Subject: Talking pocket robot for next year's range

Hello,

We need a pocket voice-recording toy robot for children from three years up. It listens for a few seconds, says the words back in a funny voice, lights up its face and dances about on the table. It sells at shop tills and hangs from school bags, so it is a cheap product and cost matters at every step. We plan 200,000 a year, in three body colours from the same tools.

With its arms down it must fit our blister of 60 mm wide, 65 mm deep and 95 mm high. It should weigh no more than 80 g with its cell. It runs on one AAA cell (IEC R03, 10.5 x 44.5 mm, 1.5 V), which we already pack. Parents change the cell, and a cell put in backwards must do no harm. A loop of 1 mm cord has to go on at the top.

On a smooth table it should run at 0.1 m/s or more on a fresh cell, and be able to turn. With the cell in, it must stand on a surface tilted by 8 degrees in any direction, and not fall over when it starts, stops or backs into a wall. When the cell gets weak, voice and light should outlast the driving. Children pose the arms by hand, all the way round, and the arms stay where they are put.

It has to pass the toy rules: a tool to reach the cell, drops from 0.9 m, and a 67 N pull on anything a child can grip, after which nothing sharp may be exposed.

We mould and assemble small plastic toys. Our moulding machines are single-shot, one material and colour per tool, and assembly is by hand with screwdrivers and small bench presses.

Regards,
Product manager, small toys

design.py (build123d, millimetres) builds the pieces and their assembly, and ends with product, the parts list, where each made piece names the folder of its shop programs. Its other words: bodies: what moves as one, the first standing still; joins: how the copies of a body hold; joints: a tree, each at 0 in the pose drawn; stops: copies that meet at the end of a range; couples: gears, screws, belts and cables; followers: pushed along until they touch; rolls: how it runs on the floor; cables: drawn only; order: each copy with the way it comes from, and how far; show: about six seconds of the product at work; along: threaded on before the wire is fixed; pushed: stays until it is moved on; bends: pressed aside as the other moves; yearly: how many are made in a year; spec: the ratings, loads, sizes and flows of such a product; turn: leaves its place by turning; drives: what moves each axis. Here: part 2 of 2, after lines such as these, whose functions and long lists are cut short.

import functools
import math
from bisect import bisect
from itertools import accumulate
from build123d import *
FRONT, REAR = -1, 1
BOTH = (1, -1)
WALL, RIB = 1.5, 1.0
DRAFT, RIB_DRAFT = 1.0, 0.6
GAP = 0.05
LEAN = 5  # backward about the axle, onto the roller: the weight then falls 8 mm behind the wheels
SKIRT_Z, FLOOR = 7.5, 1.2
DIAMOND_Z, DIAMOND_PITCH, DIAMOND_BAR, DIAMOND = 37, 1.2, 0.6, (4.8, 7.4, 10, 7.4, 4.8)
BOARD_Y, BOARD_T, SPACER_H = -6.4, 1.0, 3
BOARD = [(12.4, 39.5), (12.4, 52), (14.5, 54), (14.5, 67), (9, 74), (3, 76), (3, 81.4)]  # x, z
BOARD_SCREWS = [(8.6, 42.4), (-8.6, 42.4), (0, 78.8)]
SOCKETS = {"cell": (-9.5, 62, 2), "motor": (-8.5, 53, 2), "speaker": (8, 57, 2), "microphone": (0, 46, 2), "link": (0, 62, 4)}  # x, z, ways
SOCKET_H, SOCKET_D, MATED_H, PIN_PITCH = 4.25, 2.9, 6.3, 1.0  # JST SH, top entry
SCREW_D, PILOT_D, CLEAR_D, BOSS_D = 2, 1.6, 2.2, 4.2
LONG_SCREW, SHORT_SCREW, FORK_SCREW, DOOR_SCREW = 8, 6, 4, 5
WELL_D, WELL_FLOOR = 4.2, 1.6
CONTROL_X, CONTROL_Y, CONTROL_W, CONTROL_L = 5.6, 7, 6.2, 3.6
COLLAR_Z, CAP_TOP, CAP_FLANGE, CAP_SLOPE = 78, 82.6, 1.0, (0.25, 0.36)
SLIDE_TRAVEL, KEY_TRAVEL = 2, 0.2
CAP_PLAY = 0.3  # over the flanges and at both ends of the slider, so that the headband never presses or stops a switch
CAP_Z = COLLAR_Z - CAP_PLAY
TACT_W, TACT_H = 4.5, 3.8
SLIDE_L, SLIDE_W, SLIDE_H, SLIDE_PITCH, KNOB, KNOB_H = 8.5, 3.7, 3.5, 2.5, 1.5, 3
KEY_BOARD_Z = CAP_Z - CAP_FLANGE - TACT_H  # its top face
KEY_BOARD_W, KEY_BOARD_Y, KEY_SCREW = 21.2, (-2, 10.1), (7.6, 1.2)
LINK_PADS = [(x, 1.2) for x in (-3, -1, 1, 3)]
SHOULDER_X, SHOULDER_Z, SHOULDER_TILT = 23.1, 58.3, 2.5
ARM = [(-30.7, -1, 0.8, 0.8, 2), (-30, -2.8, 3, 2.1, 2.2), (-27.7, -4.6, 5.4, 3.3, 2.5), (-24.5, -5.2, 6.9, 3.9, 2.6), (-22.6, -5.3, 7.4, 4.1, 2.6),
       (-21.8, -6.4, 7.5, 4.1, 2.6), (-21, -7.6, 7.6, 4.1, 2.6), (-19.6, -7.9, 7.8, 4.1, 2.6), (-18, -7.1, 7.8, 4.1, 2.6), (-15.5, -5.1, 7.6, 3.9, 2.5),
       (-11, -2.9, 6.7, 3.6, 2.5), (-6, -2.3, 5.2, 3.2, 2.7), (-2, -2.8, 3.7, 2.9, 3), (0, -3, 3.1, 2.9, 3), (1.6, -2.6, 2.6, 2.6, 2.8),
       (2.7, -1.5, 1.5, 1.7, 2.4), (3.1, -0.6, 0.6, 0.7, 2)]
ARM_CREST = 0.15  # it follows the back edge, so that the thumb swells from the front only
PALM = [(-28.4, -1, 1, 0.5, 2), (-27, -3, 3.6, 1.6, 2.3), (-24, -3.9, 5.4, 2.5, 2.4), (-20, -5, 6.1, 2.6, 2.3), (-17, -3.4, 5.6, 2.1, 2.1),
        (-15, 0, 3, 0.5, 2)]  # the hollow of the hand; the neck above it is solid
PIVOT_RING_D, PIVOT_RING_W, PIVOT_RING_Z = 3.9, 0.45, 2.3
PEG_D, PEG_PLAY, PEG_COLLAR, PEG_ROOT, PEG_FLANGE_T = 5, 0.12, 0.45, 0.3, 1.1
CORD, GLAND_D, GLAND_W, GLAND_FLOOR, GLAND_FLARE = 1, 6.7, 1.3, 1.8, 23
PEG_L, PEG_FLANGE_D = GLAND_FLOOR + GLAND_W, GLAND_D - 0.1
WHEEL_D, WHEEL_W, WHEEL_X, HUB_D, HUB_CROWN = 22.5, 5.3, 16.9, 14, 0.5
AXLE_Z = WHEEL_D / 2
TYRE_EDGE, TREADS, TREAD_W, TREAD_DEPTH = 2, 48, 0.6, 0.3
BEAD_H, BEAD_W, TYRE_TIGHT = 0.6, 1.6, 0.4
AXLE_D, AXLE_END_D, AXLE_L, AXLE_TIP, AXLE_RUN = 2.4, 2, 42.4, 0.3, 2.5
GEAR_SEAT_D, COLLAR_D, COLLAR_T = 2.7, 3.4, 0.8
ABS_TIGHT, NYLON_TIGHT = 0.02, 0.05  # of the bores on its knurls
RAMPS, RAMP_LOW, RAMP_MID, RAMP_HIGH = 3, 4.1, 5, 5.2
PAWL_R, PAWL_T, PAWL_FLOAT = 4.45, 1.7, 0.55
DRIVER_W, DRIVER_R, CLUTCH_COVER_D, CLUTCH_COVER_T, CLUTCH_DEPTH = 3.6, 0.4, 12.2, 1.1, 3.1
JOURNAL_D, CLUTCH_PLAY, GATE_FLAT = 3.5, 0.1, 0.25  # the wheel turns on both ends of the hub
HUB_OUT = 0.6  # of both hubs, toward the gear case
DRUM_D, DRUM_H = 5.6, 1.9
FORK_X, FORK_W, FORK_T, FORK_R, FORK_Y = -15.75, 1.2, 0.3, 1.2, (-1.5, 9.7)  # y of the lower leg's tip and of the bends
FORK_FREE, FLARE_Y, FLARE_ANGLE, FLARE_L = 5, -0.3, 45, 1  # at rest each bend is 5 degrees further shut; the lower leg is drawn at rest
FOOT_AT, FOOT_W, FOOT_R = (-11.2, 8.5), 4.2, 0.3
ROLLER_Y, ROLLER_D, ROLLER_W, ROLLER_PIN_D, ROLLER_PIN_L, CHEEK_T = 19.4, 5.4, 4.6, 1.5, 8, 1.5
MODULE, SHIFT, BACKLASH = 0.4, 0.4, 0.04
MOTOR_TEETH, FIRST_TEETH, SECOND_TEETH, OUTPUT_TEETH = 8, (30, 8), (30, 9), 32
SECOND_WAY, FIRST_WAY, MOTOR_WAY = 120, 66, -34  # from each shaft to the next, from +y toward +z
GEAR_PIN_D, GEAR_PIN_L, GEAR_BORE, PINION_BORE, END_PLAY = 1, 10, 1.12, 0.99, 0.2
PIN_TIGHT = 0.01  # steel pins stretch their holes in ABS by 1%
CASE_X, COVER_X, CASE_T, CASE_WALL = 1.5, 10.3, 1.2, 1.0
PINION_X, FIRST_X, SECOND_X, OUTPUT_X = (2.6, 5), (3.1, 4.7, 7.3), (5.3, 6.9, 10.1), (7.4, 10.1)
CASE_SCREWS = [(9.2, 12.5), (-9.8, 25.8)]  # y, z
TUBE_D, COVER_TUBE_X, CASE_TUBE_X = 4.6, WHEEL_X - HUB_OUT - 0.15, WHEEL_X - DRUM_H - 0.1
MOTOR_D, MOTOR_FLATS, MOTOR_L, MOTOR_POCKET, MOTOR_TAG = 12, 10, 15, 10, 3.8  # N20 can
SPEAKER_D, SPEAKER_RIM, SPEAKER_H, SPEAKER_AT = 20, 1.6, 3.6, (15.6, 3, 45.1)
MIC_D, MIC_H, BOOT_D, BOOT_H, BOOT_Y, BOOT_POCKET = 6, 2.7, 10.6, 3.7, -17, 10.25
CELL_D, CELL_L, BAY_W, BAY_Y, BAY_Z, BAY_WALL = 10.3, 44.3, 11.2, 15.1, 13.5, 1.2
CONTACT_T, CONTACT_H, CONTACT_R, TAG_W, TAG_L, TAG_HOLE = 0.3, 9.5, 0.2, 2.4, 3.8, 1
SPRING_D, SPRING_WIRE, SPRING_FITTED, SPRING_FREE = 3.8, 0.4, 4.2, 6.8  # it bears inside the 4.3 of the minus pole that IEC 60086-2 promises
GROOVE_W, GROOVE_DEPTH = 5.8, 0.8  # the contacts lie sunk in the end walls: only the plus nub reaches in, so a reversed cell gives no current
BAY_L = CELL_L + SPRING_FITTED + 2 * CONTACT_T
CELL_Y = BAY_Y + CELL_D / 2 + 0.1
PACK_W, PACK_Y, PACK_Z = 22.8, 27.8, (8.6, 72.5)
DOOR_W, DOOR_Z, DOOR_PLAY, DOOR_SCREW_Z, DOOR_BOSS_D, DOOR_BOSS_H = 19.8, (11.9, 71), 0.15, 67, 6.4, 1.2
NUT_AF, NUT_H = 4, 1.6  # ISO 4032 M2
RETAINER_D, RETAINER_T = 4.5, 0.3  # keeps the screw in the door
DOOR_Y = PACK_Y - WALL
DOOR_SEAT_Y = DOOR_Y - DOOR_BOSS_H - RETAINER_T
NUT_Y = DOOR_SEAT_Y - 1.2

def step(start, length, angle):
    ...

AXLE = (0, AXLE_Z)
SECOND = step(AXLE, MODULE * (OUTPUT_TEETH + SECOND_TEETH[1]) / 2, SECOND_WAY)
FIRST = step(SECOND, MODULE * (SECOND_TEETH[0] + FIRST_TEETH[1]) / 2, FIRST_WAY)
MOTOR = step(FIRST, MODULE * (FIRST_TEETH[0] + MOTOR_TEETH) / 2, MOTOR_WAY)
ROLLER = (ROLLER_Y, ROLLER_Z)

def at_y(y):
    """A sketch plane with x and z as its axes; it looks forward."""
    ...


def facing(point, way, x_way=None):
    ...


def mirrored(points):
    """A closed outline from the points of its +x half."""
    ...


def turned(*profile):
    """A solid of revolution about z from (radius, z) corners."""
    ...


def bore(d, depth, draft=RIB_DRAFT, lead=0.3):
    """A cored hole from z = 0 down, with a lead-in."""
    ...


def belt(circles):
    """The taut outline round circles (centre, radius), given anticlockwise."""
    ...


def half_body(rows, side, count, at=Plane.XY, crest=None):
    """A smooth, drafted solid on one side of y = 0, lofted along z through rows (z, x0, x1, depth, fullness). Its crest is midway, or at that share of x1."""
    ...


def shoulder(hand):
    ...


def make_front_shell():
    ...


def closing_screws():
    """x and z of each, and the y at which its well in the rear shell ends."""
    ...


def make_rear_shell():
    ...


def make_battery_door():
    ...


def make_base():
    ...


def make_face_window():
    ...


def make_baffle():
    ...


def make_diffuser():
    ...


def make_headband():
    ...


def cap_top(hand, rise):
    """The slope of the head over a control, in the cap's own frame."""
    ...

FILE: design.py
def make_button():
    with BuildPart() as part:
        with BuildSketch():
            RectangleRounded(CONTROL_W - 0.3, CONTROL_L - 0.3, 0.6)
        extrude(amount=8, taper=RIB_DRAFT)
        split(bisect_by=cap_top(-1, 0.4), keep=Keep.BOTTOM)
        with BuildSketch():
            RectangleRounded(CONTROL_W + 1.6, CONTROL_L + 1.6, 1)
        extrude(amount=-CAP_FLANGE)
    return part.part


def make_slider():
    length = CONTROL_W - SLIDE_TRAVEL - 2 * CAP_PLAY
    with BuildPart() as part:
        with BuildSketch(Plane.XY.offset(8)):
            RectangleRounded(length - 0.15, CONTROL_L - 0.55, 0.5)
        extrude(amount=-8, taper=-RIB_DRAFT)
        split(bisect_by=cap_top(1, 0.2), keep=Keep.BOTTOM)
        with BuildSketch(cap_top(1, 0.2)):  # grooves for a fingernail
            with GridLocations(1.4, 0, 2, 1):
                Rectangle(0.6, 2 * CONTROL_L)
        extrude(amount=-0.3, mode=Mode.SUBTRACT)
        with BuildSketch():
            RectangleRounded(CONTROL_W + SLIDE_TRAVEL, CONTROL_L + 1.6, 1)
        extrude(amount=-CAP_FLANGE)
        with BuildSketch(Plane.XY.offset(-CAP_FLANGE)):
            Rectangle(KNOB + 0.15, KNOB + 0.15)
        extrude(amount=KNOB_H, mode=Mode.SUBTRACT)
    return part.part


ALONG_ARM = Plane((0, 0, 0), (0, 1, 0), (0, 0, 1))


def make_left_arm():
    """The pivot is the x axis; the flat inner face lies at x = 0."""
    r, back = PEG_D / 2, -PEG_L - PEG_FLANGE_T
    with BuildPart() as part:
        add(half_body(ARM, FRONT, 48, ALONG_ARM, ARM_CREST))
        add(half_body(PALM, FRONT, 16, ALONG_ARM), mode=Mode.SUBTRACT)
        with BuildSketch(Plane.YZ.offset(PIVOT_RING_Z)):
            Circle(PIVOT_RING_D / 2)
            Circle(PIVOT_RING_D / 2 - PIVOT_RING_W, mode=Mode.SUBTRACT)
        extrude(amount=2, mode=Mode.SUBTRACT)
        with Locations(Rot(0, 90, 0)):
            add(turned((0, 0), (r + PEG_ROOT, 0), (r + PEG_ROOT, PEG_ROOT - PEG_COLLAR), (r, -PEG_COLLAR), (r, -PEG_L), (PEG_FLANGE_D / 2, -PEG_L), (PEG_FLANGE_D / 2, back + 0.3), (PEG_FLANGE_D / 2 - 0.3, back), (0, back)))
        with Locations(facing((back, 0, 0), (-1, 0, 0))):
            add(bore(PILOT_D, -back), mode=Mode.SUBTRACT)
    return part.part


def make_right_arm():
    with BuildPart() as part:
        add(make_left_arm().mirror(Plane.YZ))
    return part.part


# ---------------------------------------------------------------- drive


def tip_radius(teeth):
    return MODULE * (teeth / 2 + (1.12 if teeth < 17 else 1 - SHIFT))


def gear_face(teeth):
    """Involute teeth of 20 degrees, the first on +x; pinions are shifted out, wheels in."""
    shift, angle = SHIFT if teeth < 17 else -SHIFT, math.radians(20)
    pitch, tip = MODULE * teeth / 2, tip_radius(teeth)
    base, root = pitch * math.cos(angle), pitch - MODULE * (1.25 - shift)

    def half(r):
        roll = math.acos(min(base / r, 1))
        thick = MODULE * (math.pi / 2 + 2 * shift * math.tan(angle)) - BACKLASH
        return math.degrees(thick / (2 * pitch) + math.tan(angle) - angle - math.tan(roll) + roll)

    radii, edges = [base + (tip - base) * f for f in (0, 0.5, 1)], []
    for k in range(teeth):
        middle = 360 * k / teeth
        up = [step((0, 0), r, middle - half(r)) for r in (root, *radii)]
        down = [step((0, 0), r, middle + half(r)) for r in (*radii[::-1], root)]
        edges += [Edge.make_line(*up[:2]), Edge.make_three_point_arc(*up[1:]), Edge.make_line(up[-1], down[0]), Edge.make_three_point_arc(*down[:3]), Edge.make_line(*down[2:])]
        edges.append(Edge.make_line(down[-1], step((0, 0), root, middle + 360 / teeth - half(root))))
    return Face(Wire(edges))


def gear(teeth, levels, hole):
    """One or two rings of teeth, stacked between those levels."""
    with BuildPart() as part:
        for count, low, high in zip(teeth, levels, levels[1:]):
            with BuildSketch(Plane.XY.offset(low - levels[0])):
                add(gear_face(count))
            extrude(amount=high - low)
        Hole(hole / 2)
        chamfer(part.edges().filter_by(GeomType.CIRCLE).filter_by(lambda e: e.is_closed), 0.15)
    return part.part


def make_pinion():
    return gear([MOTOR_TEETH], PINION_X, PINION_BORE)


def make_first_gear():
    return gear(FIRST_TEETH, FIRST_X, GEAR_BORE)


def make_second_gear():
    return gear(SECOND_TEETH, SECOND_X, GEAR_BORE)


def make_output_gear():
    return gear([OUTPUT_TEETH], OUTPUT_X, GEAR_SEAT_D - NYLON_TIGHT)


def meshing(turn, teeth, way, other):
    """The angle of a gear with other teeth that lies in that direction from one at turn."""
    return way + 180 + (way - turn) * teeth / other + 180 / other


SECOND_TURN = meshing(0, OUTPUT_TEETH, SECOND_WAY, SECOND_TEETH[1])
FIRST_TURN = meshing(SECOND_TURN, SECOND_TEETH[0], FIRST_WAY, FIRST_TEETH[1])
MOTOR_TURN = meshing(FIRST_TURN, FIRST_TEETH[0], MOTOR_WAY, MOTOR_TEETH)


def gear_circles(more):
    return [(AXLE, tip_radius(OUTPUT_TEETH) + 0.35 + more), (MOTOR, MOTOR_D / 2 + CASE_T - CASE_WALL + 0.2 + more),
            (FIRST, tip_radius(FIRST_TEETH[0]) + 0.35 + more), (SECOND, tip_radius(SECOND_TEETH[0]) + 0.35 + more)]


def case_outline(more=0):
    axle, motor, first, second = gear_circles(CASE_WALL + more)
    low, high = [(screw, BOSS_D / 2 + more) for screw in CASE_SCREWS]
    return belt([axle, low, motor, first, high, second])


def motor_section(more=0):
    with BuildSketch() as sketch:
        Circle(MOTOR_D / 2 + more)
        Rectangle(MOTOR_FLATS + 2 * more, 2 * MOTOR_D, mode=Mode.INTERSECT)
    return sketch.sketch


def case_step(more):
    """Only the output gear's part of the case hangs below the base."""
    with BuildPart() as part:
        with BuildSketch(Plane.YZ.offset(OUTPUT_X[0] - 0.3 - CASE_WALL + more)):
            with Locations((0, SKIRT_Z + more)):
                Rectangle(30, 10, align=(Align.CENTER, Align.MAX))
        extrude(amount=-OUTPUT_X[0], taper=-RIB_DRAFT)
    return part.part


def gear_chamber(more):
    floor = CASE_X + CASE_T - more
    with BuildPart() as part:
        with BuildSketch(Plane.YZ.offset(floor)):
            add(belt(gear_circles(more - 0.08)))
            with Locations(*CASE_SCREWS):
                Circle(BOSS_D / 2 - more, mode=Mode.SUBTRACT)
        extrude(amount=COVER_X - floor, taper=-RIB_DRAFT)
        add(case_step(CASE_WALL - more), mode=Mode.SUBTRACT)
    return part.part


def make_gear_case():
    floor, r = CASE_X + CASE_T, TUBE_D / 2
    with BuildPart() as part:
        with BuildSketch(Plane.YZ.offset(COVER_X)):
            add(case_outline())
        extrude(amount=CASE_X - COVER_X, taper=RIB_DRAFT)
        add(case_step(0), mode=Mode.SUBTRACT)
        add(gear_chamber(0), mode=Mode.SUBTRACT)
        # thrust pads of the two compound gears
        with BuildSketch(Plane.YZ.offset(floor)):
            with Locations(FIRST):
                Circle(1.5)
        extrude(amount=FIRST_X[0] - END_PLAY - floor)
        with BuildSketch(Plane.YZ.offset(floor)):
            with Locations(step(SECOND, 1.1, FIRST_WAY + 180)):
                Circle(2.1)
        extrude(amount=SECOND_X[0] - END_PLAY - floor)
        with BuildSketch(Plane.YZ.offset(CASE_X)):
            with Locations(FIRST, SECOND):
                Circle(1.5)
        extrude(amount=-RIB, taper=5)
        # the motor's pocket grips the can at its bottom
        for more, mode, draft in ((CASE_T, Mode.ADD, RIB_DRAFT), (-0.02, Mode.SUBTRACT, -RIB_DRAFT)):
            with BuildSketch(Plane.YZ.offset(CASE_X)):
                with Locations(MOTOR):
                    add(motor_section(more))
            extrude(amount=-MOTOR_POCKET, taper=draft, mode=mode)
        with Locations(facing((0, *AXLE), (1, 0, 0))):
            add(turned((0, CASE_X), (r + 0.18, CASE_X), (r, -CASE_TUBE_X), (0, -CASE_TUBE_X)))
            add(turned((0, floor), (1.56, floor), (1.39, 3 - CASE_TUBE_X), (AXLE_RUN / 2, 2.5 - CASE_TUBE_X), (AXLE_RUN / 2, -CASE_TUBE_X), (0, -CASE_TUBE_X)), mode=Mode.SUBTRACT)
        with BuildSketch(Plane.YZ.offset(CASE_X)):
            with Locations(MOTOR):
                Circle(tip_radius(MOTOR_TEETH) + 0.15)
            with Locations(FIRST, SECOND):
                Circle(GEAR_PIN_D * (1 - PIN_TIGHT) / 2)
        extrude(amount=SECOND_X[0] - CASE_X, mode=Mode.SUBTRACT)
        with Locations(*[facing((COVER_X, *screw), (1, 0, 0)) for screw in CASE_SCREWS]):
            add(bore(PILOT_D, COVER_X - floor), mode=Mode.SUBTRACT)
    return part.part


def make_gear_cover():
    outside, pin_end = COVER_X + CASE_T, CASE_X + GEAR_PIN_L + 0.2
    with BuildPart() as part:
        with BuildSketch(Plane.YZ.offset(COVER_X)):
            add(case_outline())
            with Locations(*CASE_SCREWS):
                Circle(CLEAR_D / 2, mode=Mode.SUBTRACT)
        extrude(amount=CASE_T)
        with BuildSketch(Plane.YZ.offset(COVER_X)):
            with Locations(FIRST):
                Circle(1.7)
        extrude(amount=FIRST_X[2] + END_PLAY - COVER_X)
        with BuildSketch(Plane.YZ.offset(outside)):
            with Locations(FIRST, SECOND):
                Circle(1.5)
        extrude(amount=RIB, taper=5)
        for pin, start in ((FIRST, FIRST_X[2] + END_PLAY), (SECOND, COVER_X)):
            with Locations(facing((start, *pin), (-1, 0, 0))):
                add(bore(GEAR_PIN_D + 0.04, pin_end - start, 0, 0.15), mode=Mode.SUBTRACT)
        with Locations(facing((0, *AXLE), (1, 0, 0))):
            add(turned((0, outside), (TUBE_D / 2 + GAP, outside), (TUBE_D / 2, COVER_TUBE_X), (0, COVER_TUBE_X)))
            add(turned((0, COVER_X), (1.42, COVER_X), (1.39, COVER_TUBE_X - 3), (AXLE_RUN / 2, COVER_TUBE_X - 2.5), (AXLE_RUN / 2, COVER_TUBE_X), (0, COVER_TUBE_X)), mode=Mode.SUBTRACT)
    return part.part


AXLE_STEP = WHEEL_X - HUB_OUT  # the journals end here; the output gear is pressed up to the collar
KNURLS = [(AXLE_TIP - AXLE_L / 2, -AXLE_STEP - 0.4), (OUTPUT_X[0] + 0.3, OUTPUT_X[1] - 0.2), (AXLE_STEP + 0.4, AXLE_L / 2 - AXLE_TIP)]


def axle_profile():
    """Radius and place, from the right end to the left."""
    end = [(AXLE_D / 2, AXLE_STEP - 0.4), (AXLE_END_D / 2, AXLE_STEP), (AXLE_END_D / 2, AXLE_L / 2 - AXLE_TIP), (AXLE_END_D / 2 - AXLE_TIP, AXLE_L / 2), (0, AXLE_L / 2)]
    low, high = OUTPUT_X
    seat = [(AXLE_D / 2, low - COLLAR_T), (COLLAR_D / 2, low - COLLAR_T), (COLLAR_D / 2, low), (GEAR_SEAT_D / 2, low), (GEAR_SEAT_D / 2, high - 0.1), (AXLE_D / 2, high + 0.2)]
    return [*[(r, -z) for r, z in reversed(end)], *seat, *end]


def make_axle():
    with BuildPart() as part:
        with BuildSketch(Plane.XZ):
            Polygon(*axle_profile(), align=None)
        revolve()
    return part.part


def make_roller_pin():
    """Knurled where it sits in the left cheek of the fork."""
    with BuildPart() as part:
        Cylinder(ROLLER_PIN_D / 2, ROLLER_PIN_L)
        chamfer(part.edges().filter_by(GeomType.CIRCLE), AXLE_TIP)
    return part.part


def wheel_blank(less=0):
    """z points outward from the inner face; a bead holds the tyre."""
    r, mid = HUB_D / 2 - less, WHEEL_W / 2
    with BuildPart() as part:
        with BuildSketch(Plane.XZ):
            with BuildLine():
                Polyline((0, WHEEL_W + HUB_CROWN), (0, 0), (r, 0), (r, mid - BEAD_W / 2 - BEAD_H), (r + BEAD_H, mid - BEAD_W / 2), (r + BEAD_H, mid + BEAD_W / 2),
                         (r, mid + BEAD_W / 2 + BEAD_H), (r, WHEEL_W - 0.3), (r - 0.3, WHEEL_W))
                TangentArc((0, WHEEL_W + HUB_CROWN), (r - 0.3, WHEEL_W), tangent=(1, 0))
            make_face()
        revolve()
    return part.part


# The axle's ends stop the press: the left wheel bottoms on one, and the clutch hub comes flush with the other
AXLE_END = AXLE_L / 2 - WHEEL_X


def make_left_wheel():
    with BuildPart() as part:
        add(wheel_blank())
        with BuildSketch():
            Circle(HUB_D / 2 - 1.3)
        extrude(amount=WHEEL_W - 1.2, taper=DRAFT, mode=Mode.SUBTRACT)
        with BuildSketch(Plane.XY.offset(-HUB_OUT)):
            Circle(BOSS_D / 2)
        extrude(amount=WHEEL_W, taper=-RIB_DRAFT)
        with Locations(facing((0, 0, -HUB_OUT), (0, 0, -1))):
            add(bore(AXLE_END_D - ABS_TIGHT, AXLE_END + HUB_OUT, 0), mode=Mode.SUBTRACT)
    return part.part


def make_right_wheel():
    pitch = 360 / RAMPS
    with BuildPart() as part:
        add(wheel_blank())
        with BuildSketch():
            with BuildLine():
                for k in range(RAMPS):
                    ThreePointArc(step((0, 0), RAMP_HIGH, k * pitch), step((0, 0), RAMP_MID, (k + 0.5) * pitch), step((0, 0), RAMP_LOW, (k + 1) * pitch))
                    Line(step((0, 0), RAMP_LOW, k * pitch), step((0, 0), RAMP_HIGH, k * pitch))
            make_face()
        extrude(amount=CLUTCH_DEPTH, mode=Mode.SUBTRACT)
        with BuildSketch():
            Circle(CLUTCH_COVER_D / 2)
        extrude(amount=CLUTCH_COVER_T, mode=Mode.SUBTRACT)
        with Locations(facing((0, 0, CLUTCH_DEPTH), (0, 0, -1))):
            add(bore(JOURNAL_D + CLUTCH_PLAY, AXLE_END + CLUTCH_PLAY - CLUTCH_DEPTH, 0, 0.2), mode=Mode.SUBTRACT)
    return part.part


def make_clutch_cover():
    """It is welded ultrasonically onto the ledge in the wheel; the ridge that melts there is left out"""
    with BuildPart() as part:
        with BuildSketch():
            Circle(CLUTCH_COVER_D / 2 - 0.03)
        extrude(amount=CLUTCH_COVER_T)
        chamfer(part.edges().group_by(Axis.Z)[-1], 0.1)
        split(bisect_by=Plane.YZ.offset(CLUTCH_COVER_D / 2 - GATE_FLAT), keep=Keep.BOTTOM)  # the gate's stub stays inside this flat
        with BuildSketch():
            Circle(DRUM_D / 2)
        extrude(amount=-DRUM_H)
        chamfer(part.edges().group_by(Axis.Z)[0], 0.1)
        with Locations((0, 0, CLUTCH_COVER_T)):
            Hole((JOURNAL_D + CLUTCH_PLAY) / 2)
    return part.part


def make_clutch_hub():
    with BuildPart() as part:
        with BuildSketch(Plane.XY.offset(-HUB_OUT)):
            Circle(JOURNAL_D / 2)
        extrude(amount=HUB_OUT + AXLE_END)
        chamfer(part.edges().filter_by(GeomType.CIRCLE), 0.1)
        with BuildSketch(Plane.XY.offset(CLUTCH_COVER_T + CLUTCH_PLAY)):
            RectangleRounded(DRIVER_W, DRIVER_W, DRIVER_R)
        extrude(amount=CLUTCH_DEPTH - CLUTCH_COVER_T - 3 * CLUTCH_PLAY)
        with Locations(facing((0, 0, -HUB_OUT), (0, 0, -1))):
            add(bore(AXLE_END_D - NYLON_TIGHT, HUB_OUT + AXLE_END, 0, 0.2), mode=Mode.SUBTRACT)
    return part.part


FORK_Z = SKIRT_Z + FLOOR - FORK_T  # under its foot and lower leg
FORK_GAP = AXLE_Z + DRUM_D / 2 - FORK_Z - FORK_T


def fork_blank(end):
    """The foot and the strip, flat, as far as y = end."""
    (x, y), half, foot = FOOT_AT, FORK_W / 2, FOOT_W / 2
    low = [(FORK_X + half, y - half), (x - foot, y - half), (x - foot, y - foot), (x + foot, y - foot)]
    high = [(across, 2 * y - along) for across, along in reversed(low)]
    return [(FORK_X - half, FORK_Y[0]), (FORK_X + half, FORK_Y[0]), *low, *high, (FORK_X + half, end), (FORK_X - half, end)]


def make_brake_fork():
    """Its foot is screwed to the base; the drum slides in under the flared upper leg."""
    y, mid, r = FORK_Y[1], FORK_Z + FORK_T / 2, FORK_R + FORK_T / 2
    top = mid + FORK_GAP + FORK_T
    with BuildPart() as part:
        with BuildSketch(Plane.XY.offset(FORK_Z)) as blank:
            Polygon(*fork_blank(y), align=None)
            fillet([corner for corner in blank.vertices() if abs(corner.Y - y) > GAP], FOOT_R)
            with Locations(FOOT_AT):
                Circle(CLEAR_D / 2, mode=Mode.SUBTRACT)
        extrude(amount=FORK_T)
        with BuildLine(Plane.YZ.offset(FORK_X)) as path:
            JernArc((y, mid), (1, 0), r, 90)
            Line((y + r, mid + r), (y + r, top - r))
            JernArc((y + r, top - r), (0, 1), r, 90)
            Line((y, top), (FLARE_Y, top))
            JernArc((FLARE_Y, top), (-1, 0), r, -FLARE_ANGLE)
            PolarLine(step((FLARE_Y, top + r), r, -90 - FLARE_ANGLE), FLARE_L, 180 - FLARE_ANGLE)
        with BuildSketch(at_y(y)):
            with Locations((FORK_X, mid)):
                Rectangle(FORK_W, FORK_T)
        sweep(path=path.line)
    return part.part


def make_pawl():
    with BuildPart() as part:
        with BuildSketch():
            with Locations((PAWL_FLOAT, 0)):
                Circle(RAMP_LOW - 0.1)
            with Locations((-PAWL_FLOAT, 0)):
                Circle(RAMP_LOW - 0.1, mode=Mode.INTERSECT)
            Rectangle(2 * PAWL_R, DRIVER_W + 2.4, mode=Mode.INTERSECT)
            with PolarLocations(0, 2):
                Polygon((3, 0.02), (PAWL_R, 0.02), (PAWL_R - 0.08, 0.5), (2.8, 1.9), align=None)
            RectangleRounded(DRIVER_W + 2 * PAWL_FLOAT, DRIVER_W + 0.16, DRIVER_R, mode=Mode.SUBTRACT)
        extrude(amount=PAWL_T)
    return part.part


def make_tyre():
    with BuildPart() as part:
        Cylinder(WHEEL_D / 2, WHEEL_W, align=(Align.CENTER, Align.CENTER, Align.MIN))
        fillet(part.edges().filter_by(GeomType.CIRCLE), TYRE_EDGE)
        add(wheel_blank(TYRE_TIGHT / 2), mode=Mode.SUBTRACT)
        Hole((HUB_D - TYRE_TIGHT) / 2)
        with PolarLocations(WHEEL_D / 2, TREADS, 180 / TREADS):
            Box(2 * TREAD_DEPTH, TREAD_W, 2 * WHEEL_W, mode=Mode.SUBTRACT)
    return part.part


def make_roller():
    with BuildPart() as part:
        with BuildSketch(Plane.XZ):
            with BuildLine():
                r, hole, half = ROLLER_D / 2, ROLLER_PIN_D / 2 + 0.06, ROLLER_W / 2
                ThreePointArc((r - 0.6, -half), (r, 0), (r - 0.6, half))
                Polyline((r - 0.6, half), (hole + 0.2, half), (hole, half - 0.2), (hole, 0.2 - half), (hole + 0.2, -half), (r - 0.6, -half))
            make_face()
        revolve()
    return part.part


# ---------------------------------------------------------------- electrics


def make_main_board():
    """Its y is the robot's z; the chips face forward, the sockets back."""
    with BuildPart() as part:
        with BuildSketch():
            Polygon(*mirrored(BOARD), align=None)
            with Locations(*BOARD_SCREWS):
                Circle(CLEAR_D / 2, mode=Mode.SUBTRACT)
        extrude(amount=BOARD_T)
    return part.part


KEY_BOARD = mirrored([(KEY_BOARD_W / 2 - 1, KEY_BOARD_Y[0]), (KEY_BOARD_W / 2, KEY_BOARD_Y[0] + 1), (KEY_BOARD_W / 2, KEY_BOARD_Y[1] - 0.6), (KEY_BOARD_W / 2 - 0.6, KEY_BOARD_Y[1])])
KEY_SCREWS = [(hand * KEY_SCREW[0], KEY_SCREW[1]) for hand in BOTH]
SLIDE_PINS = [(CONTROL_X + k * SLIDE_PITCH, CONTROL_Y) for k in (-1, 0, 1)]
LEAD_HOLE = 0.8


def make_switch_board():
    with BuildPart() as part:
        with BuildSketch():
            Polygon(*KEY_BOARD, align=None)
            with Locations(*KEY_SCREWS):
                Circle(CLEAR_D / 2, mode=Mode.SUBTRACT)
            with Locations(*SLIDE_PINS, *LINK_PADS):
                Circle(LEAD_HOLE / 2, mode=Mode.SUBTRACT)
        extrude(amount=BOARD_T)
    return part.part


CONTACT = mirrored([(TAG_W / 2, -TAG_L), (TAG_W / 2, 0), (GROOVE_W / 2 - 0.3, 0), (GROOVE_W / 2 + 0.06, 1.4), (GROOVE_W / 2 + 0.06, 2), (GROOVE_W / 2 - 0.15, 2.4),
                    (GROOVE_W / 2 - 0.15, CONTACT_H - 1), (GROOVE_W / 2 - 1.1, CONTACT_H)])
TAG_HOLE_Y = TAG_W / 2 - TAG_L


def make_contact():
    """A rigid plate whose barbs bite into the groove. Its tag passes the floor and is then twisted; it is drawn flat"""
    with BuildPart() as part:
        with BuildSketch() as blank:
            Polygon(*CONTACT, align=None)
            fillet(blank.vertices(), CONTACT_R)
            with Locations((0, TAG_HOLE_Y)):
                Circle(TAG_HOLE / 2, mode=Mode.SUBTRACT)
        extrude(amount=CONTACT_T)
    return part.part


def make_cell_spring():
    with BuildPart() as part:
        with BuildSketch():
            Circle(SPRING_D / 2)
            Circle(SPRING_D / 2 - SPRING_WIRE, mode=Mode.SUBTRACT)
        extrude(amount=SPRING_FITTED)
    return part.part


def make_microphone_boot():
    with BuildPart() as part:
        Cylinder(BOOT_D / 2, BOOT_H, align=(Align.CENTER, Align.CENTER, Align.MIN))
        chamfer(part.edges().sort_by(Axis.Z)[0], 0.4)
        with Locations((0, 0, BOOT_H)):
            CounterBoreHole(1.2, MIC_D / 2 - 0.15, MIC_H)
    return part.part


# ---------------------------------------------------------------- bought parts


def tapping_screw(length):
    with BuildPart() as part:
        add(turned((0, -length), (0.2, -length), (1, 1.6 - length), (1, 0), (1.9, 0), (1.9, 0.96), (1.3, 1.66), (0, 1.66)))
        with Locations(Pos(0, 0, 1.66), Pos(0, 0, 1.66) * Rot(0, 0, 90)):
            Box(2, 0.45, 1.8, mode=Mode.SUBTRACT)
    return part.part


def make_door_screw():
    with BuildPart() as part:
        add(turned((0, -DOOR_SCREW), (0.75, -DOOR_SCREW), (1, 0.25 - DOOR_SCREW), (1, 0), (2, 0), (2, 0.72), (1.2, 1.6), (0, 1.6)))
        with Locations(Pos(0, 0, 1.6), Pos(0, 0, 1.6) * Rot(0, 0, 90)):
            Box(2, 0.45, 1.8, mode=Mode.SUBTRACT)
    return part.part


def make_door_nut():
    with BuildPart() as part:
        with BuildSketch():
            RegularPolygon(NUT_AF / 2, 6, major_radius=False)
            Circle(SCREW_D / 2, mode=Mode.SUBTRACT)
        extrude(amount=NUT_H)
    return part.part


def ring(outer, inner, thick):
    return turned((inner / 2, 0), (outer / 2, 0), (outer / 2, thick), (inner / 2, thick))

def make_o_ring():
    with BuildPart() as part:
        Torus((PEG_D + CORD) / 2, CORD / 2)
    return part.part


def dowel(d, length):
    edge = d / 10
    return turned((0, 0), (d / 2 - edge, 0), (d / 2, edge), (d / 2, length - edge), (d / 2 - edge, length), (0, length))


def make_cell():
    r = CELL_D / 2
    return turned((0, 0), (r - 0.4, 0), (r, 0.5), (r, CELL_L - 1.7), (r - 0.4, CELL_L - 1.2), (1.85, CELL_L - 1.2), (1.85, CELL_L), (0, CELL_L))


def make_motor():
    """The front face lies at z = 0; two solder tags stand on the end cap."""
    with BuildPart() as part:
        with BuildSketch():
            add(motor_section())
        extrude(amount=-MOTOR_L)
        add(turned((0, 0.7), (2, 0.7), (2, 0), (2.5, -MOTOR_L), (2.5, -MOTOR_L - 1.2), (0, -MOTOR_L - 1.2)))
        with Locations(*[(0, hand * MOTOR_TAG, -MOTOR_L - 0.6) for hand in BOTH]):
            Box(1.5, 0.3, 1.2)
        with Locations((0, 0, 0.7)):
            Hole(0.52, MOTOR_L)
    return part.part


def make_motor_shaft():
    with BuildPart() as part:
        with Locations((0, 0, 0.8 - MOTOR_L)):
            add(dowel(1, MOTOR_L - 0.8 + PINION_X[1] - CASE_X))
    return part.part


def make_speaker():
    """The cone looks along +z from the rim's face at z = 0."""
    r = SPEAKER_D / 2
    with BuildPart() as part:
        add(turned((0, -0.4), (3, -0.6), (4, -1.1), (r - 1.2, -0.5), (r - 1.2, 0), (r, 0), (r, -SPEAKER_RIM), (r - 2, -SPEAKER_RIM), (5, -2.2), (4.5, -SPEAKER_H), (0, -SPEAKER_H)))
        with Locations((0, 6.3, -2.1)):
            Box(5, 2, 0.8)  # solder pads
    return part.part


def make_microphone():
    with BuildPart() as part:
        Cylinder(MIC_D / 2, MIC_H, align=(Align.CENTER, Align.CENTER, Align.MIN))
        chamfer(part.edges().filter_by(GeomType.CIRCLE), 0.2)
    return part.part


def plug_nose(ways, tight=0):
    with BuildSketch() as sketch:
        Rectangle(ways * PIN_PITCH + 0.8 + tight, SOCKET_D - 0.8 + tight)
        with Locations((0, SOCKET_D / 2 - 0.4)):
            Rectangle(0.6, 0.8, mode=Mode.SUBTRACT)  # key
    return sketch.sketch


def socket(ways):
    with BuildPart() as part:
        Box(ways * PIN_PITCH + 2, SOCKET_D, SOCKET_H, align=(Align.CENTER, Align.CENTER, Align.MIN))
        with BuildSketch(Plane.XY.offset(1)):
            add(plug_nose(ways))
        extrude(amount=SOCKET_H, mode=Mode.SUBTRACT)
    return part.part


def plug(ways):
    with BuildPart() as part:
        with BuildSketch(Plane.XY.offset(1)):
            add(plug_nose(ways, 0.02))
        extrude(amount=SOCKET_H - 1)
        with Locations((0, 0, SOCKET_H)):
            Box(ways * PIN_PITCH + 3, SOCKET_D, MATED_H - SOCKET_H, align=(Align.CENTER, Align.CENTER, Align.MIN))
    return part.part


def make_slide_switch():
    with BuildPart() as part:
        Box(SLIDE_L, SLIDE_W, SLIDE_H, align=(Align.CENTER, Align.CENTER, Align.MIN))
        with Locations((0, 0, SLIDE_H)):
            Box(KNOB + SLIDE_TRAVEL, KNOB + 0.1, 3, mode=Mode.SUBTRACT)
        with GridLocations(SLIDE_PITCH, 0, 3, 1):
            Cylinder(0.3, 2, align=(Align.CENTER, Align.CENTER, Align.MAX))
    return part.part


def make_slide_knob():
    with BuildPart() as part:
        with Locations((0, 0, SLIDE_H - 1.5)):
            Box(KNOB, KNOB, KNOB_H + 1.5, align=(Align.CENTER, Align.CENTER, Align.MIN))
    return part.part


def make_tact_switch():
    with BuildPart() as part:
        Box(TACT_W, TACT_W, TACT_H - 0.9, align=(Align.CENTER, Align.CENTER, Align.MIN))
        with Locations((0, 0, TACT_H - 0.9)):
            Hole(1.28, 1)
        with Locations((0, 0, TACT_H - 1.9)):
            Cylinder(1.65, 0.5 + KEY_TRAVEL, align=(Align.CENTER, Align.CENTER, Align.MAX), mode=Mode.SUBTRACT)
    return part.part


def make_tact_plunger():
    with BuildPart() as part:
        with Locations((0, 0, TACT_H)):
            Cylinder(1.25, 1.9, align=(Align.CENTER, Align.CENTER, Align.MAX))
        with Locations((0, 0, TACT_H - 1.9)):
            Cylinder(1.6, 0.5, align=(Align.CENTER, Align.CENTER, Align.MAX))
    return part.part


# ---------------------------------------------------------------- places


def on_shaft(x, centre, turn=0):
    """z along +x, x along +y."""
    return Plane.YZ.location * Pos(*centre, x) * Rot(0, 0, turn)


def on_board(name):
    x, z, _ = SOCKETS[name]
    return facing((x, BOARD_Y, z), (0, 1, 0), (1, 0, 0))


STANCE = Pos(0, *AXLE) * Rot(-LEAN, 0, 0) * Pos(0, 0, -AXLE_Z)
LEFT_HUB = on_shaft(WHEEL_X, AXLE)
RIGHT_HUB = facing((-WHEEL_X, *AXLE), (-1, 0, 0), (0, 1, 0))
MOTOR_PLACE = on_shaft(CASE_X, MOTOR)
SLIDER_AT = (CONTROL_X - SLIDE_TRAVEL / 2, CONTROL_Y)
BUTTON_AT = (-CONTROL_X, CONTROL_Y)
PAIRS = [name for name, (_, _, ways) in SOCKETS.items() if ways == 2]

if __name__ == "__main__":
    long_screw, short_screw, gear_pin = tapping_screw(LONG_SCREW), tapping_screw(SHORT_SCREW), dowel(GEAR_PIN_D, GEAR_PIN_L)
    tyre, contact, lead_socket, lead_plug = make_tyre(), make_contact(), socket(2), plug(2)
    o_ring = make_o_ring()
    assembly = Compound(children=[
        STANCE * make_front_shell(),  # Front shell-1
        STANCE * make_rear_shell(),  # Rear shell-1
        STANCE * make_base(),  # Base-1
        STANCE * make_battery_door(),  # Battery door-1
        STANCE * make_face_window(),  # Face window-1
        STANCE * make_baffle(),  # Baffle-1
        STANCE * make_diffuser(),  # Diffuser-1
        STANCE * make_headband(),  # Headband-1
        STANCE * Pos(*BUTTON_AT, CAP_Z) * make_button(),  # Button-1
        STANCE * Pos(*SLIDER_AT, CAP_Z) * make_slider(),  # Slider-1
        STANCE * shoulder(1) * make_left_arm(),  # Left arm-1
        STANCE * shoulder(-1) * make_right_arm(),  # Right arm-1
        *[STANCE * shoulder(hand) * facing((-hand * (GLAND_FLOOR + GLAND_W / 2), 0, 0), (hand, 0, 0)) * o_ring for hand in BOTH],  # Friction ring
        STANCE * make_gear_case(),  # Gear case-1
        STANCE * make_gear_cover(),  # Gear cover-1
        STANCE * MOTOR_PLACE * make_motor(),  # Motor-1
        STANCE * MOTOR_PLACE * make_motor_shaft(),  # Motor shaft-1
        STANCE * on_shaft(PINION_X[0], MOTOR, MOTOR_TURN) * make_pinion(),  # Pinion-1
        STANCE * on_shaft(FIRST_X[0], FIRST, FIRST_TURN) * make_first_gear(),  # First gear-1
        STANCE * on_shaft(SECOND_X[0], SECOND, SECOND_TURN) * make_second_gear(),  # Second gear-1
        STANCE * on_shaft(OUTPUT_X[0], AXLE) * make_output_gear(),  # Output gear-1
        *[STANCE * on_shaft(CASE_X, centre) * gear_pin for centre in (FIRST, SECOND)],  # Gear pin
        STANCE * on_shaft(0, AXLE) * make_axle(),  # Axle-1
        STANCE * LEFT_HUB * make_left_wheel(),  # Left wheel-1
        STANCE * RIGHT_HUB * make_right_wheel(),  # Right wheel-1
        *[STANCE * hub * tyre for hub in (LEFT_HUB, RIGHT_HUB)],  # Tyre
        STANCE * RIGHT_HUB * make_clutch_cover(),  # Clutch cover-1
        STANCE * RIGHT_HUB * make_clutch_hub(),  # Clutch hub-1
        STANCE * RIGHT_HUB * Pos(0, 0, CLUTCH_COVER_T + 0.15) * make_pawl(),  # Pawl-1
        STANCE * make_brake_fork(),  # Brake fork-1
        STANCE * Pos(*FOOT_AT, FORK_Z + FORK_T) * tapping_screw(FORK_SCREW),  # Fork screw-1
        STANCE * on_shaft(0, ROLLER) * make_roller(),  # Roller-1
        STANCE * on_shaft(0, ROLLER) * make_roller_pin(),  # Roller pin-1
        STANCE * at_y(BOARD_Y).location * make_main_board(),  # Main board-1
        *[STANCE * on_board(name) * lead_socket for name in PAIRS],  # Lead socket
        *[STANCE * on_board(name) * lead_plug for name in PAIRS],  # Lead plug
        STANCE * on_board("link") * socket(4),  # Link socket-1
        STANCE * on_board("link") * plug(4),  # Link plug-1
        STANCE * Pos(0, 0, KEY_BOARD_Z - BOARD_T) * make_switch_board(),  # Switch board-1
        STANCE * Pos(CONTROL_X, CONTROL_Y, KEY_BOARD_Z) * make_slide_switch(),  # Slide switch-1
        STANCE * Pos(*SLIDER_AT, KEY_BOARD_Z) * make_slide_knob(),  # Slide knob-1
        STANCE * Pos(*BUTTON_AT, KEY_BOARD_Z) * make_tact_switch(),  # Tact switch-1
        STANCE * Pos(*BUTTON_AT, KEY_BOARD_Z) * make_tact_plunger(),  # Tact plunger-1
        STANCE * on_shaft(SPEAKER_AT[0], SPEAKER_AT[1:]) * make_speaker(),  # Speaker-1
        STANCE * facing((0, BOOT_Y, DIAMOND_Z), (0, 1, 0)) * make_microphone_boot(),  # Microphone boot-1
        STANCE * facing((0, BOOT_Y + BOOT_H - MIC_H, DIAMOND_Z), (0, 1, 0)) * make_microphone(),  # Microphone-1
        *[STANCE * Pos(0, BAY_Y, z) * contact for z in (BAY_Z, BAY_Z + BAY_L - CONTACT_T)],  # Contact
        STANCE * Pos(0, CELL_Y, BAY_Z + CONTACT_T) * make_cell_spring(),  # Cell spring-1
        STANCE * Pos(0, CELL_Y, BAY_Z + CONTACT_T + SPRING_FITTED) * make_cell(),  # Cell-1
        STANCE * facing((0, NUT_Y, DOOR_SCREW_Z), (0, -1, 0), (1, 0, 0)) * make_door_nut(),  # Door nut-1
        STANCE * facing((0, DOOR_SEAT_Y, DOOR_SCREW_Z), (0, 1, 0)) * ring(RETAINER_D, SCREW_D - 0.08, RETAINER_T),  # Retainer-1
        STANCE * facing((0, PACK_Y - WELL_FLOOR, DOOR_SCREW_Z), (0, 1, 0)) * make_door_screw(),  # Door screw-1
        *[STANCE * facing((x, y + WELL_FLOOR, z), (0, 1, 0)) * long_screw for x, y, z in closing_screws()],  # Shell screw
        *[STANCE * facing((x, BOARD_Y, z), (0, 1, 0)) * long_screw for x, z in BOARD_SCREWS],  # Board screw
        *[STANCE * on_shaft(COVER_X + CASE_T, screw) * short_screw for screw in CASE_SCREWS],  # Case screw
        *[STANCE * facing((x, y, KEY_BOARD_Z - BOARD_T), (0, 0, -1)) * short_screw for x, y in KEY_SCREWS],  # Switch screw
    ])


# ---------------------------------------------------------------- product

X, Y, Z = (1, 0, 0), (0, 1, 0), (0, 0, 1)
NX, NY, NZ = (-1, 0, 0), (0, -1, 0), (0, 0, -1)
GREEN, GREY, BLACK, WHITE = "#8ccf28 plastic", "#3d3c40 plastic", "#140e14 plastic", "white plastic"
MOTOR_NAME = "brushed motor N20 1.5 V 0.3 W, 7000 rpm under load, 0.6 A at stall, with knurled shaft and noise capacitor"
SLIDE_NAME, TACT_NAME = "slide switch SS12D00, SPDT with detent, 0.5 A at 50 V", "tact switch TL3305A, 4.5 x 4.5 x 3.8, 1.6 N"


def made(name, material, finish, **more):
    return {name: {"folder": name.lower().replace(" ", "_"), "material": material, "finish": finish, **more}}


def copies(name, count):
    return [f"{name}-{k + 1}" for k in range(count)]


def leant(way):
    """A direction of the upright drawing, in the robot as it stands."""
    return tuple(Vector(way).rotate(Axis.X, -LEAN))


def standing(point):
    return tuple((STANCE * Pos(point)).position)


def joint(name, kind, on, moves, at, axis, **more):
    return {"name": name, "type": kind, "on": on, "moves": moves, "at": standing(at), "axis": leant(axis), **more}


def put(what, way, travel):
    return {"put": what if isinstance(what, list) else [what], "from": leant(way), "travel": travel}


def pin(name, k):
    """Where the k-th wire enters a plug."""
    x, z, ways = SOCKETS[name]
    return (x + (k - (ways - 1) / 2) * PIN_PITCH, BOARD_Y + MATED_H, z), NY


def wire(colour, *points):
    return {"d": 0.7, "finish": f"{colour} plastic", "through": [["body", standing(point), leant(way)] for point, way in points]}


TAG_Y = BAY_Y + TAG_HOLE_Y
MOTOR_TAG_X = CASE_X - MOTOR_L - 0.7
MIC_BACK = BOOT_Y + BOOT_H
SPEAKER_PAD = (SPEAKER_AT[0] - 2.5, SPEAKER_AT[2] + 6.3)

product = {
    "name": "Pocket voice-recording toy robot",
    "yearly": 200000,
    "pieces": {
        **made("Front shell", "ABS", GREEN),
        **made("Rear shell", "ABS", GREEN),
        **made("Base", "ABS", GREEN),
        **made("Battery door", "ABS", GREEN),
        **made("Face window", "PC", "#4a3048 clear"),
        **made("Baffle", "ABS", BLACK),
        **made("Diffuser", "PS", WHITE),
        **made("Headband", "ABS", GREY),
        **made("Button", "ABS", GREY),
        **made("Slider", "ABS", GREY),
        **made("Left arm", "TPU", GREY),
        **made("Right arm", "TPU", GREY),
        **made("Gear case", "ABS", WHITE),
        **made("Gear cover", "ABS", WHITE),
        **made("Pinion", "acetal (POM)", WHITE),
        **made("First gear", "PA6", WHITE),
        **made("Second gear", "acetal (POM)", WHITE),
        **made("Output gear", "PA6", WHITE),
        **made("Axle", "cold-heading steel C10C", "nickel"),
        **made("Left wheel", "ABS", GREY),
        **made("Right wheel", "ABS", GREY),
        **made("Tyre", "TPE", "#2c2b2e rubber"),
        **made("Clutch cover", "ABS", GREY),
        **made("Clutch hub", "PA6", WHITE),
        **made("Pawl", "acetal (POM)", WHITE),
        **made("Brake fork", "stainless spring steel 301", "stainless steel", flexible=True),
        **made("Roller", "acetal (POM)", GREY),
        **made("Roller pin", "cold-heading steel C10C", "nickel"),
        **made("Main board", "FR4", "green"),
        **made("Switch board", "FR4", "green"),
        **made("Microphone boot", "silicone", "black rubber"),
        **made("Contact", "steel DC01", "nickel"),
        **made("Cell spring", "spring steel", "nickel"),
        "Motor": {"bought": MOTOR_NAME, "material": "steel", "finish": "zinc steel", "grams": 4.9},
        "Motor shaft": {"bought": MOTOR_NAME, "material": "steel", "finish": "steel", "grams": 0.1},
        "Gear pin": {"bought": f"ISO2338 {GEAR_PIN_D}x{GEAR_PIN_L}"},
        "Lead socket": {"bought": "socket JST BM02B-SRSS-TB, 1 A", "material": "PA6", "finish": "ivory plastic", "grams": 0.05},
        "Lead plug": {"bought": "keyed plug JST SHR-02V-S-B, 1 A", "material": "PA6", "finish": WHITE, "grams": 0.05},
        "Link socket": {"bought": "socket JST BM04B-SRSS-TB, 1 A", "material": "PA6", "finish": "ivory plastic", "grams": 0.08},
        "Link plug": {"bought": "keyed plug JST SHR-04V-S-B, 1 A", "material": "PA6", "finish": WHITE, "grams": 0.08},
        "Slide switch": {"bought": SLIDE_NAME, "material": "steel", "finish": "nickel", "grams": 0.25},
        "Slide knob": {"bought": SLIDE_NAME, "material": "PA6", "finish": "black plastic", "grams": 0.03},
        "Tact switch": {"bought": TACT_NAME, "material": "PA6", "finish": "black plastic", "grams": 0.1},
        "Tact plunger": {"bought": TACT_NAME, "material": "PA6", "finish": "black plastic", "grams": 0.02},
        "Speaker": {"bought": "speaker 20 mm 8 ohm 0.25 W", "material": "steel", "finish": "zinc steel", "grams": 2.2},
        "Microphone": {"bought": "electret microphone 6 x 2.7 mm", "material": "aluminium", "finish": "aluminium", "grams": 0.2},
        "Friction ring": {"bought": f"ORING {PEG_D}x{CORD}", "material": "rubber EPDM"},
        "Cell": {"bought": "CELL AAA", "grams": 11},
        "Retainer": {"bought": "retaining washer for M2, polyamide", "material": "PA6", "finish": WHITE, "grams": 0.01},
        "Door nut": {"bought": "ISO4032 M2"},
        "Door screw": {"bought": f"ISO7045 M2x{DOOR_SCREW}"},
        "Shell screw": {"bought": f"TAPPING 2x{LONG_SCREW}"},
        "Board screw": {"bought": f"TAPPING 2x{LONG_SCREW}"},
        "Case screw": {"bought": f"TAPPING 2x{SHORT_SCREW}"},
        "Fork screw": {"bought": f"TAPPING 2x{FORK_SCREW}"},
        "Switch screw": {"bought": f"TAPPING 2x{SHORT_SCREW}"},
    },
    "bodies": {
        "body": ["Front shell-1"],
        "left arm": ["Left arm-1", "Friction ring-1"],
        "right arm": ["Right arm-1", "Friction ring-2"],
        "axle": ["Axle-1", "Output gear-1", "Left wheel-1", "Tyre-1", "Clutch hub-1"],
        "pawl": ["Pawl-1"],
        "right wheel": ["Right wheel-1", "Tyre-2", "Clutch cover-1"],
        "second gear": ["Second gear-1"],
        "first gear": ["First gear-1"],
        "rotor": ["Motor shaft-1", "Pinion-1"],
        "roller": ["Roller-1"],
        "slider": ["Slider-1", "Slide knob-1"],
        "button": ["Button-1", "Tact plunger-1"],
    },
    "joins": [
        ["Pinion-1", "Motor shaft-1", "press"],
        ["Motor-1", "Gear case-1", "press"],
        *[[name, "Gear case-1", "press"] for name in copies("Gear pin", 2)],
        *[[name, "Axle-1", "press"] for name in ("Output gear-1", "Left wheel-1", "Clutch hub-1")],
        ["Clutch cover-1", "Right wheel-1", "weld"],
        ["Tyre-1", "Left wheel-1", "press"],
        ["Tyre-2", "Right wheel-1", "press"],
        ["Roller pin-1", "Base-1", "press"],
        ["Diffuser-1", "Baffle-1", "glue"],
        ["Speaker-1", "Front shell-1", "glue"],
        ["Microphone-1", "Microphone boot-1", "press"],
        ["Microphone boot-1", "Front shell-1", "press"],
        ["Door nut-1", "Rear shell-1", "glue"],
        ["Retainer-1", "Door screw-1", "press"],
        ["Cell spring-1", "Contact-1", "solder"],
        *[[name, "Main board-1", "solder"] for name in [*copies("Lead socket", 4), "Link socket-1"]],
        *[[a, b, "press"] for a, b in zip([*copies("Lead plug", 4), "Link plug-1"], [*copies("Lead socket", 4), "Link socket-1"])],
        ["Slide switch-1", "Switch board-1", "solder"],
        ["Tact switch-1", "Switch board-1", "solder"],
    ],
    "joints": [
        *[joint(f"{name} shoulder", "hinge", "body", f"{name} arm", (shoulder(hand) * Pos(-hand * WALL, 0, 0)).position, Vector(X).rotate(Axis.Y, hand * SHOULDER_TILT),
                holds_by=[rubber, "Front shell-1"]) for name, hand, rubber in zip(("left", "right"), BOTH, copies("Friction ring", 2))],
        joint("axle", "hinge", "body", "axle", (0, *AXLE), X),
        joint("freewheel", "hinge", "axle", "right wheel", (-WHEEL_X, *AXLE), X),
        joint("pawl", "slide", "axle", "pawl", (-WHEEL_X - 2, *AXLE), NY, range=[-PAWL_FLOAT, PAWL_FLOAT]),
        joint("second gear", "hinge", "body", "second gear", (SECOND_X[1], *SECOND), X),
        joint("first gear", "hinge", "body", "first gear", (FIRST_X[1], *FIRST), X),
        joint("rotor", "hinge", "body", "rotor", (CASE_X, *MOTOR), X),
        joint("roller", "hinge", "body", "roller", (0, *ROLLER), X),
        joint("power", "slide", "body", "slider", (*SLIDER_AT, CAP_Z), X, range=[0, SLIDE_TRAVEL], holds_by=["Slide knob-1", "Slide switch-1"]),
        joint("button", "slide", "body", "button", (*BUTTON_AT, CAP_Z), NZ, range=[0, KEY_TRAVEL], holds_by=["Tact plunger-1", "Tact switch-1"]),
    ],
    "stops": [
        *[{"joint": "power", "at": at, "between": ["Slide knob-1", "Slide switch-1"]} for at in (0, SLIDE_TRAVEL)],
        *[{"joint": "button", "at": at, "between": ["Tact plunger-1", "Tact switch-1"]} for at in (0, KEY_TRAVEL)],
        *[{"joint": "pawl", "at": at, "between": ["Pawl-1", "Clutch hub-1"]} for at in (-PAWL_FLOAT, PAWL_FLOAT)],
    ],
    "couples": [
        {"follows": "second gear", "drive": "axle", "ratio": -OUTPUT_TEETH / SECOND_TEETH[1], "between": ["Second gear-1", "Output gear-1"]},
        {"follows": "first gear", "drive": "second gear", "ratio": -SECOND_TEETH[0] / FIRST_TEETH[1], "between": ["First gear-1", "Second gear-1"]},
        {"follows": "rotor", "drive": "first gear", "ratio": -FIRST_TEETH[0] / MOTOR_TEETH, "between": ["Pinion-1", "First gear-1"]},
    ],
    "followers": [{"joint": "pawl", "between": ["Pawl-1", "Right wheel-1"], "pushed": True}],
    "bends": [["Brake fork-1", "Clutch cover-1"]],
    # The controller ramps each start, stop and reversal over 0.35 s: under 1 m/s2, half of what tips the robot.
    "drives": [{"joint": "axle", "by": ["Motor-1", "Motor shaft-1"], "rated": 0.004, "peak": 0.008, "speed": 600, "brake": False}],
    "rolls": {"along": NY, "wheels": [["axle", "Tyre-1", "Tyre-2"], ["roller", "Roller-1"]], "driven_by": "axle"},
    # Rails: the cell feeds all through a 0.75 A resettable fuse; cell, fuse, spring and leads make 0.65 ohm. At full light and sound a step-up converter
    # takes 0.22 W through the slide switch (0.25 A at most) and makes 3.3 V, 53 mA. With the motor's 0.2 A on top, the rail stands at 1.26 V on a fresh cell
    # and at 1.03 V on one of 1.3 V (0.92 V with a wheel held); under 0.9 V the controller stops the motor, and voice and light go on.
    # Switched off, the bridge's gates fall to ground and the motor stops.
    # Motor: bridge Q2 to Q5 (4 A) on the fused rail, 0.42 A at stall, lead "motor". Speaker: amplifier U4 on 3.3 V, 0.08 W, lead "speaker".
    # Microphone: stage Q1, on a filtered rail, into the controller U2, lead "microphone". Slide switch and button: lead "link". Cell: lead "cell".
    # Wires are 28 AWG stranded, plugs bear 1 A; no lead crosses a joint. The loops let the rear shell and the headband be laid aside while plugged in.
    # A dab of glue relieves each soldered end; it is left out
    "cables": [
        wire("red", ((0, TAG_Y, BAY_Z + BAY_L - CONTACT_T / 2), X), ((4.8, 12.4, 57), NZ), ((4.8, 12, 43), NZ), ((0, 11.8, 38), NX), ((-4.8, 11.5, 43), Z), ((-6, 9, 56), (-0.2, -0.4, 1)), pin("cell", 1)),
        wire("black", ((0, TAG_Y, BAY_Z + CONTACT_T / 2), NX), ((-5, TAG_Y + 0.2, 13.8), NX), ((-9, 14, 19), Z), ((-8.6, 13.4, 36), Z), ((-11.4, 11, 46), Z), ((-11, 9, 56), (0, -0.5, 1)), pin("cell", 0)),
        wire("blue", ((MOTOR_TAG_X, MOTOR[0], MOTOR[1] + MOTOR_TAG), Y), ((MOTOR_TAG_X, 11, MOTOR[1] + MOTOR_TAG), Y), ((-10.2, 16, 30), Z), ((-9.5, 15.5, 37), Z), ((-8, 9, 49), (0, -1, 1)), pin("motor", 1)),
        wire("yellow", ((MOTOR_TAG_X, MOTOR[0], MOTOR[1] - MOTOR_TAG), Y), ((MOTOR_TAG_X, 11, MOTOR[1] - MOTOR_TAG), Y), ((-10.2, 17.5, 25), Z), ((-10.2, 17.5, 37), Z), ((-9, 10, 49), (0, -1, 1)), pin("motor", 0)),
        *[wire("white", ((SPEAKER_PAD[0], SPEAKER_AT[1] + 1.5 * hand, SPEAKER_PAD[1]), NX), ((8.4 + 0.8 * hand, 8.5, 50), Y), ((8.2 + 0.7 * hand, 12.2, 53.7), Z), ((8 + 0.6 * hand, 8.5, 57.4), NY),
               pin("speaker", k)) for k, hand in enumerate(BOTH[::-1])],
        *[wire(colour, ((x, MIC_BACK, DIAMOND_Z), Y), ((x, -6, DIAMOND_Z), Y), ((x, 0, DIAMOND_Z), Y), ((x, 4.5, 41.5), Z), pin("microphone", k))
          for k, (x, colour) in enumerate(((-1, "red"), (1, "black")))],
        *[wire(colour, ((x, y, KEY_BOARD_Z - BOARD_T), NZ), ((x, 6, 67), (0, 1, -0.8)), ((x * 0.6, 10, 59), NZ), ((x * 0.6, 10, 53), NZ), ((x * 0.6, 6.7, 49.7), NY), ((x * 0.6, 3.4, 53), Z),
               ((x * 0.6, 3.4, 58.5), Z), pin("link", k)) for k, ((x, y), colour) in enumerate(zip(LINK_PADS, ("red", "orange", "green", "black")))],
    ],
    "order": [
        put("Front shell-1", NY, 10),
        put("Face window-1", Y, 40),
        {"group": "mask", "steps": [put("Baffle-1", NY, 10), put("Diffuser-1", Y, 25)]},
        put("@mask", Y, 40),
        {"group": "microphone", "steps": [put("Microphone boot-1", NY, 5), put("Microphone-1", Y, 8)]},
        put("@microphone", Y, 30),
        {"group": "board", "steps": [put("Main board-1", NY, 5), put([*copies("Lead socket", 4), "Link socket-1"], Y, 8)]},
        put("@board", Y, 25),
        put(copies("Board screw", 3), Y, 25),
        {"group": "gearbox", "steps": [
            put("Gear case-1", NX, 5),
            put(copies("Gear pin", 2), X, 15),
            put(["Motor-1", "Motor shaft-1"], NX, 25),
            put("Pinion-1", X, 15),
            put("First gear-1", X, 15),
            put("Second gear-1", X, 15),
            {"group": "axle", "steps": [put("Axle-1", NX, 5), put("Output gear-1", X, 20)]},
            put("@axle", X, 40),
            put("Gear cover-1", X, 20),
            put(copies("Case screw", 2), X, 15),
            {"group": "left wheel", "steps": [put("Left wheel-1", X, 5), put("Tyre-1", X, 10)]},
            put("@left wheel", X, 10),
            # the clutch is closed and tried on its own, lying on the wheel's face, and is then pressed on through the floor of the wheel
            {"group": "right wheel", "steps": [put("Right wheel-1", NX, 5), put("Pawl-1", X, 10), put("Clutch hub-1", X, 10), put("Clutch cover-1", X, 10), put("Tyre-2", NX, 10)]},
            put("@right wheel", NX, 10),
        ]},
        {"group": "chassis", "steps": [
            put("Base-1", Z, 5),
            put("Roller-1", NZ, 10),
            put("Roller pin-1", X, 12),
            put("Brake fork-1", Z, 10),
            put("Fork screw-1", Z, 12),
            {"put": ["@gearbox"], "path": [leant((0, -4.3, 0)), leant((0, -6, 30))]},
        ]},
        put("@chassis", Y, 40),
        put("Speaker-1", Y, 20),
        {"group": "left arm", "steps": [put("Left arm-1", X, 5), put("Friction ring-1", NX, 8)]},
        {"group": "right arm", "steps": [put("Right arm-1", NX, 5), put("Friction ring-2", X, 8)]},
        put("@left arm", Y, 15),
        put("@right arm", Y, 15),
        {"group": "back", "steps": [
            put("Rear shell-1", Y, 5),
            put("Door nut-1", NY, 30),
            {"group": "minus", "steps": [put("Contact-1", NZ, 5), put("Cell spring-1", Z, 8)]},
            put("@minus", Y, 20),
            put("Contact-2", Y, 20),
        ]},
        {"group": "headband", "steps": [
            put("Headband-1", Z, 5),
            put(["Button-1", "Slider-1"], NZ, 20),
            {"group": "switches", "steps": [put("Switch board-1", NZ, 5), put(["Slide switch-1", "Slide knob-1"], Z, 8), put(["Tact switch-1", "Tact plunger-1"], Z, 8)]},
            put("@switches", NZ, 20),
            put(copies("Switch screw", 2), NZ, 15),
        ]},
        put([*copies("Lead plug", 4), "Link plug-1"], Y, 15),
        put("@back", Y, 35),
        put("@headband", Z, 25),
        put(copies("Shell screw", 4), Y, 40),
        put("Cell-1", Y, 20),
        put("Retainer-1", Y, 8),
        {"put": ["Battery door-1"], "turn": {"at": standing((0, DOOR_Y, DOOR_Z[0])), "axis": NX, "angle": 4}, "path": [leant((0, 0.2, 2.2)), leant((0, 10, 0))]},
        put("Door screw-1", Y, 12),
    ],
    "show": [
        {"move": {"power": SLIDE_TRAVEL}, "seconds": 0.4},
        {"move": {"button": KEY_TRAVEL}, "seconds": 0.4},
        {"move": {"button": 0}, "light": True, "seconds": 0.4},
        {"move": {"left shoulder": -180, "right shoulder": -90}, "seconds": 1.2},
        {"move": {"axle": 300}, "seconds": 1},
        {"move": {"left shoulder": -90, "right shoulder": -180}, "seconds": 0.8},
        {"move": {"axle": 600}, "seconds": 1},
        {"move": {"left shoulder": -360, "right shoulder": 0}, "seconds": 1},
    ],
    "spec": {"size": [53, 56, 85], "grams": 64, "volts": 1.5},
}
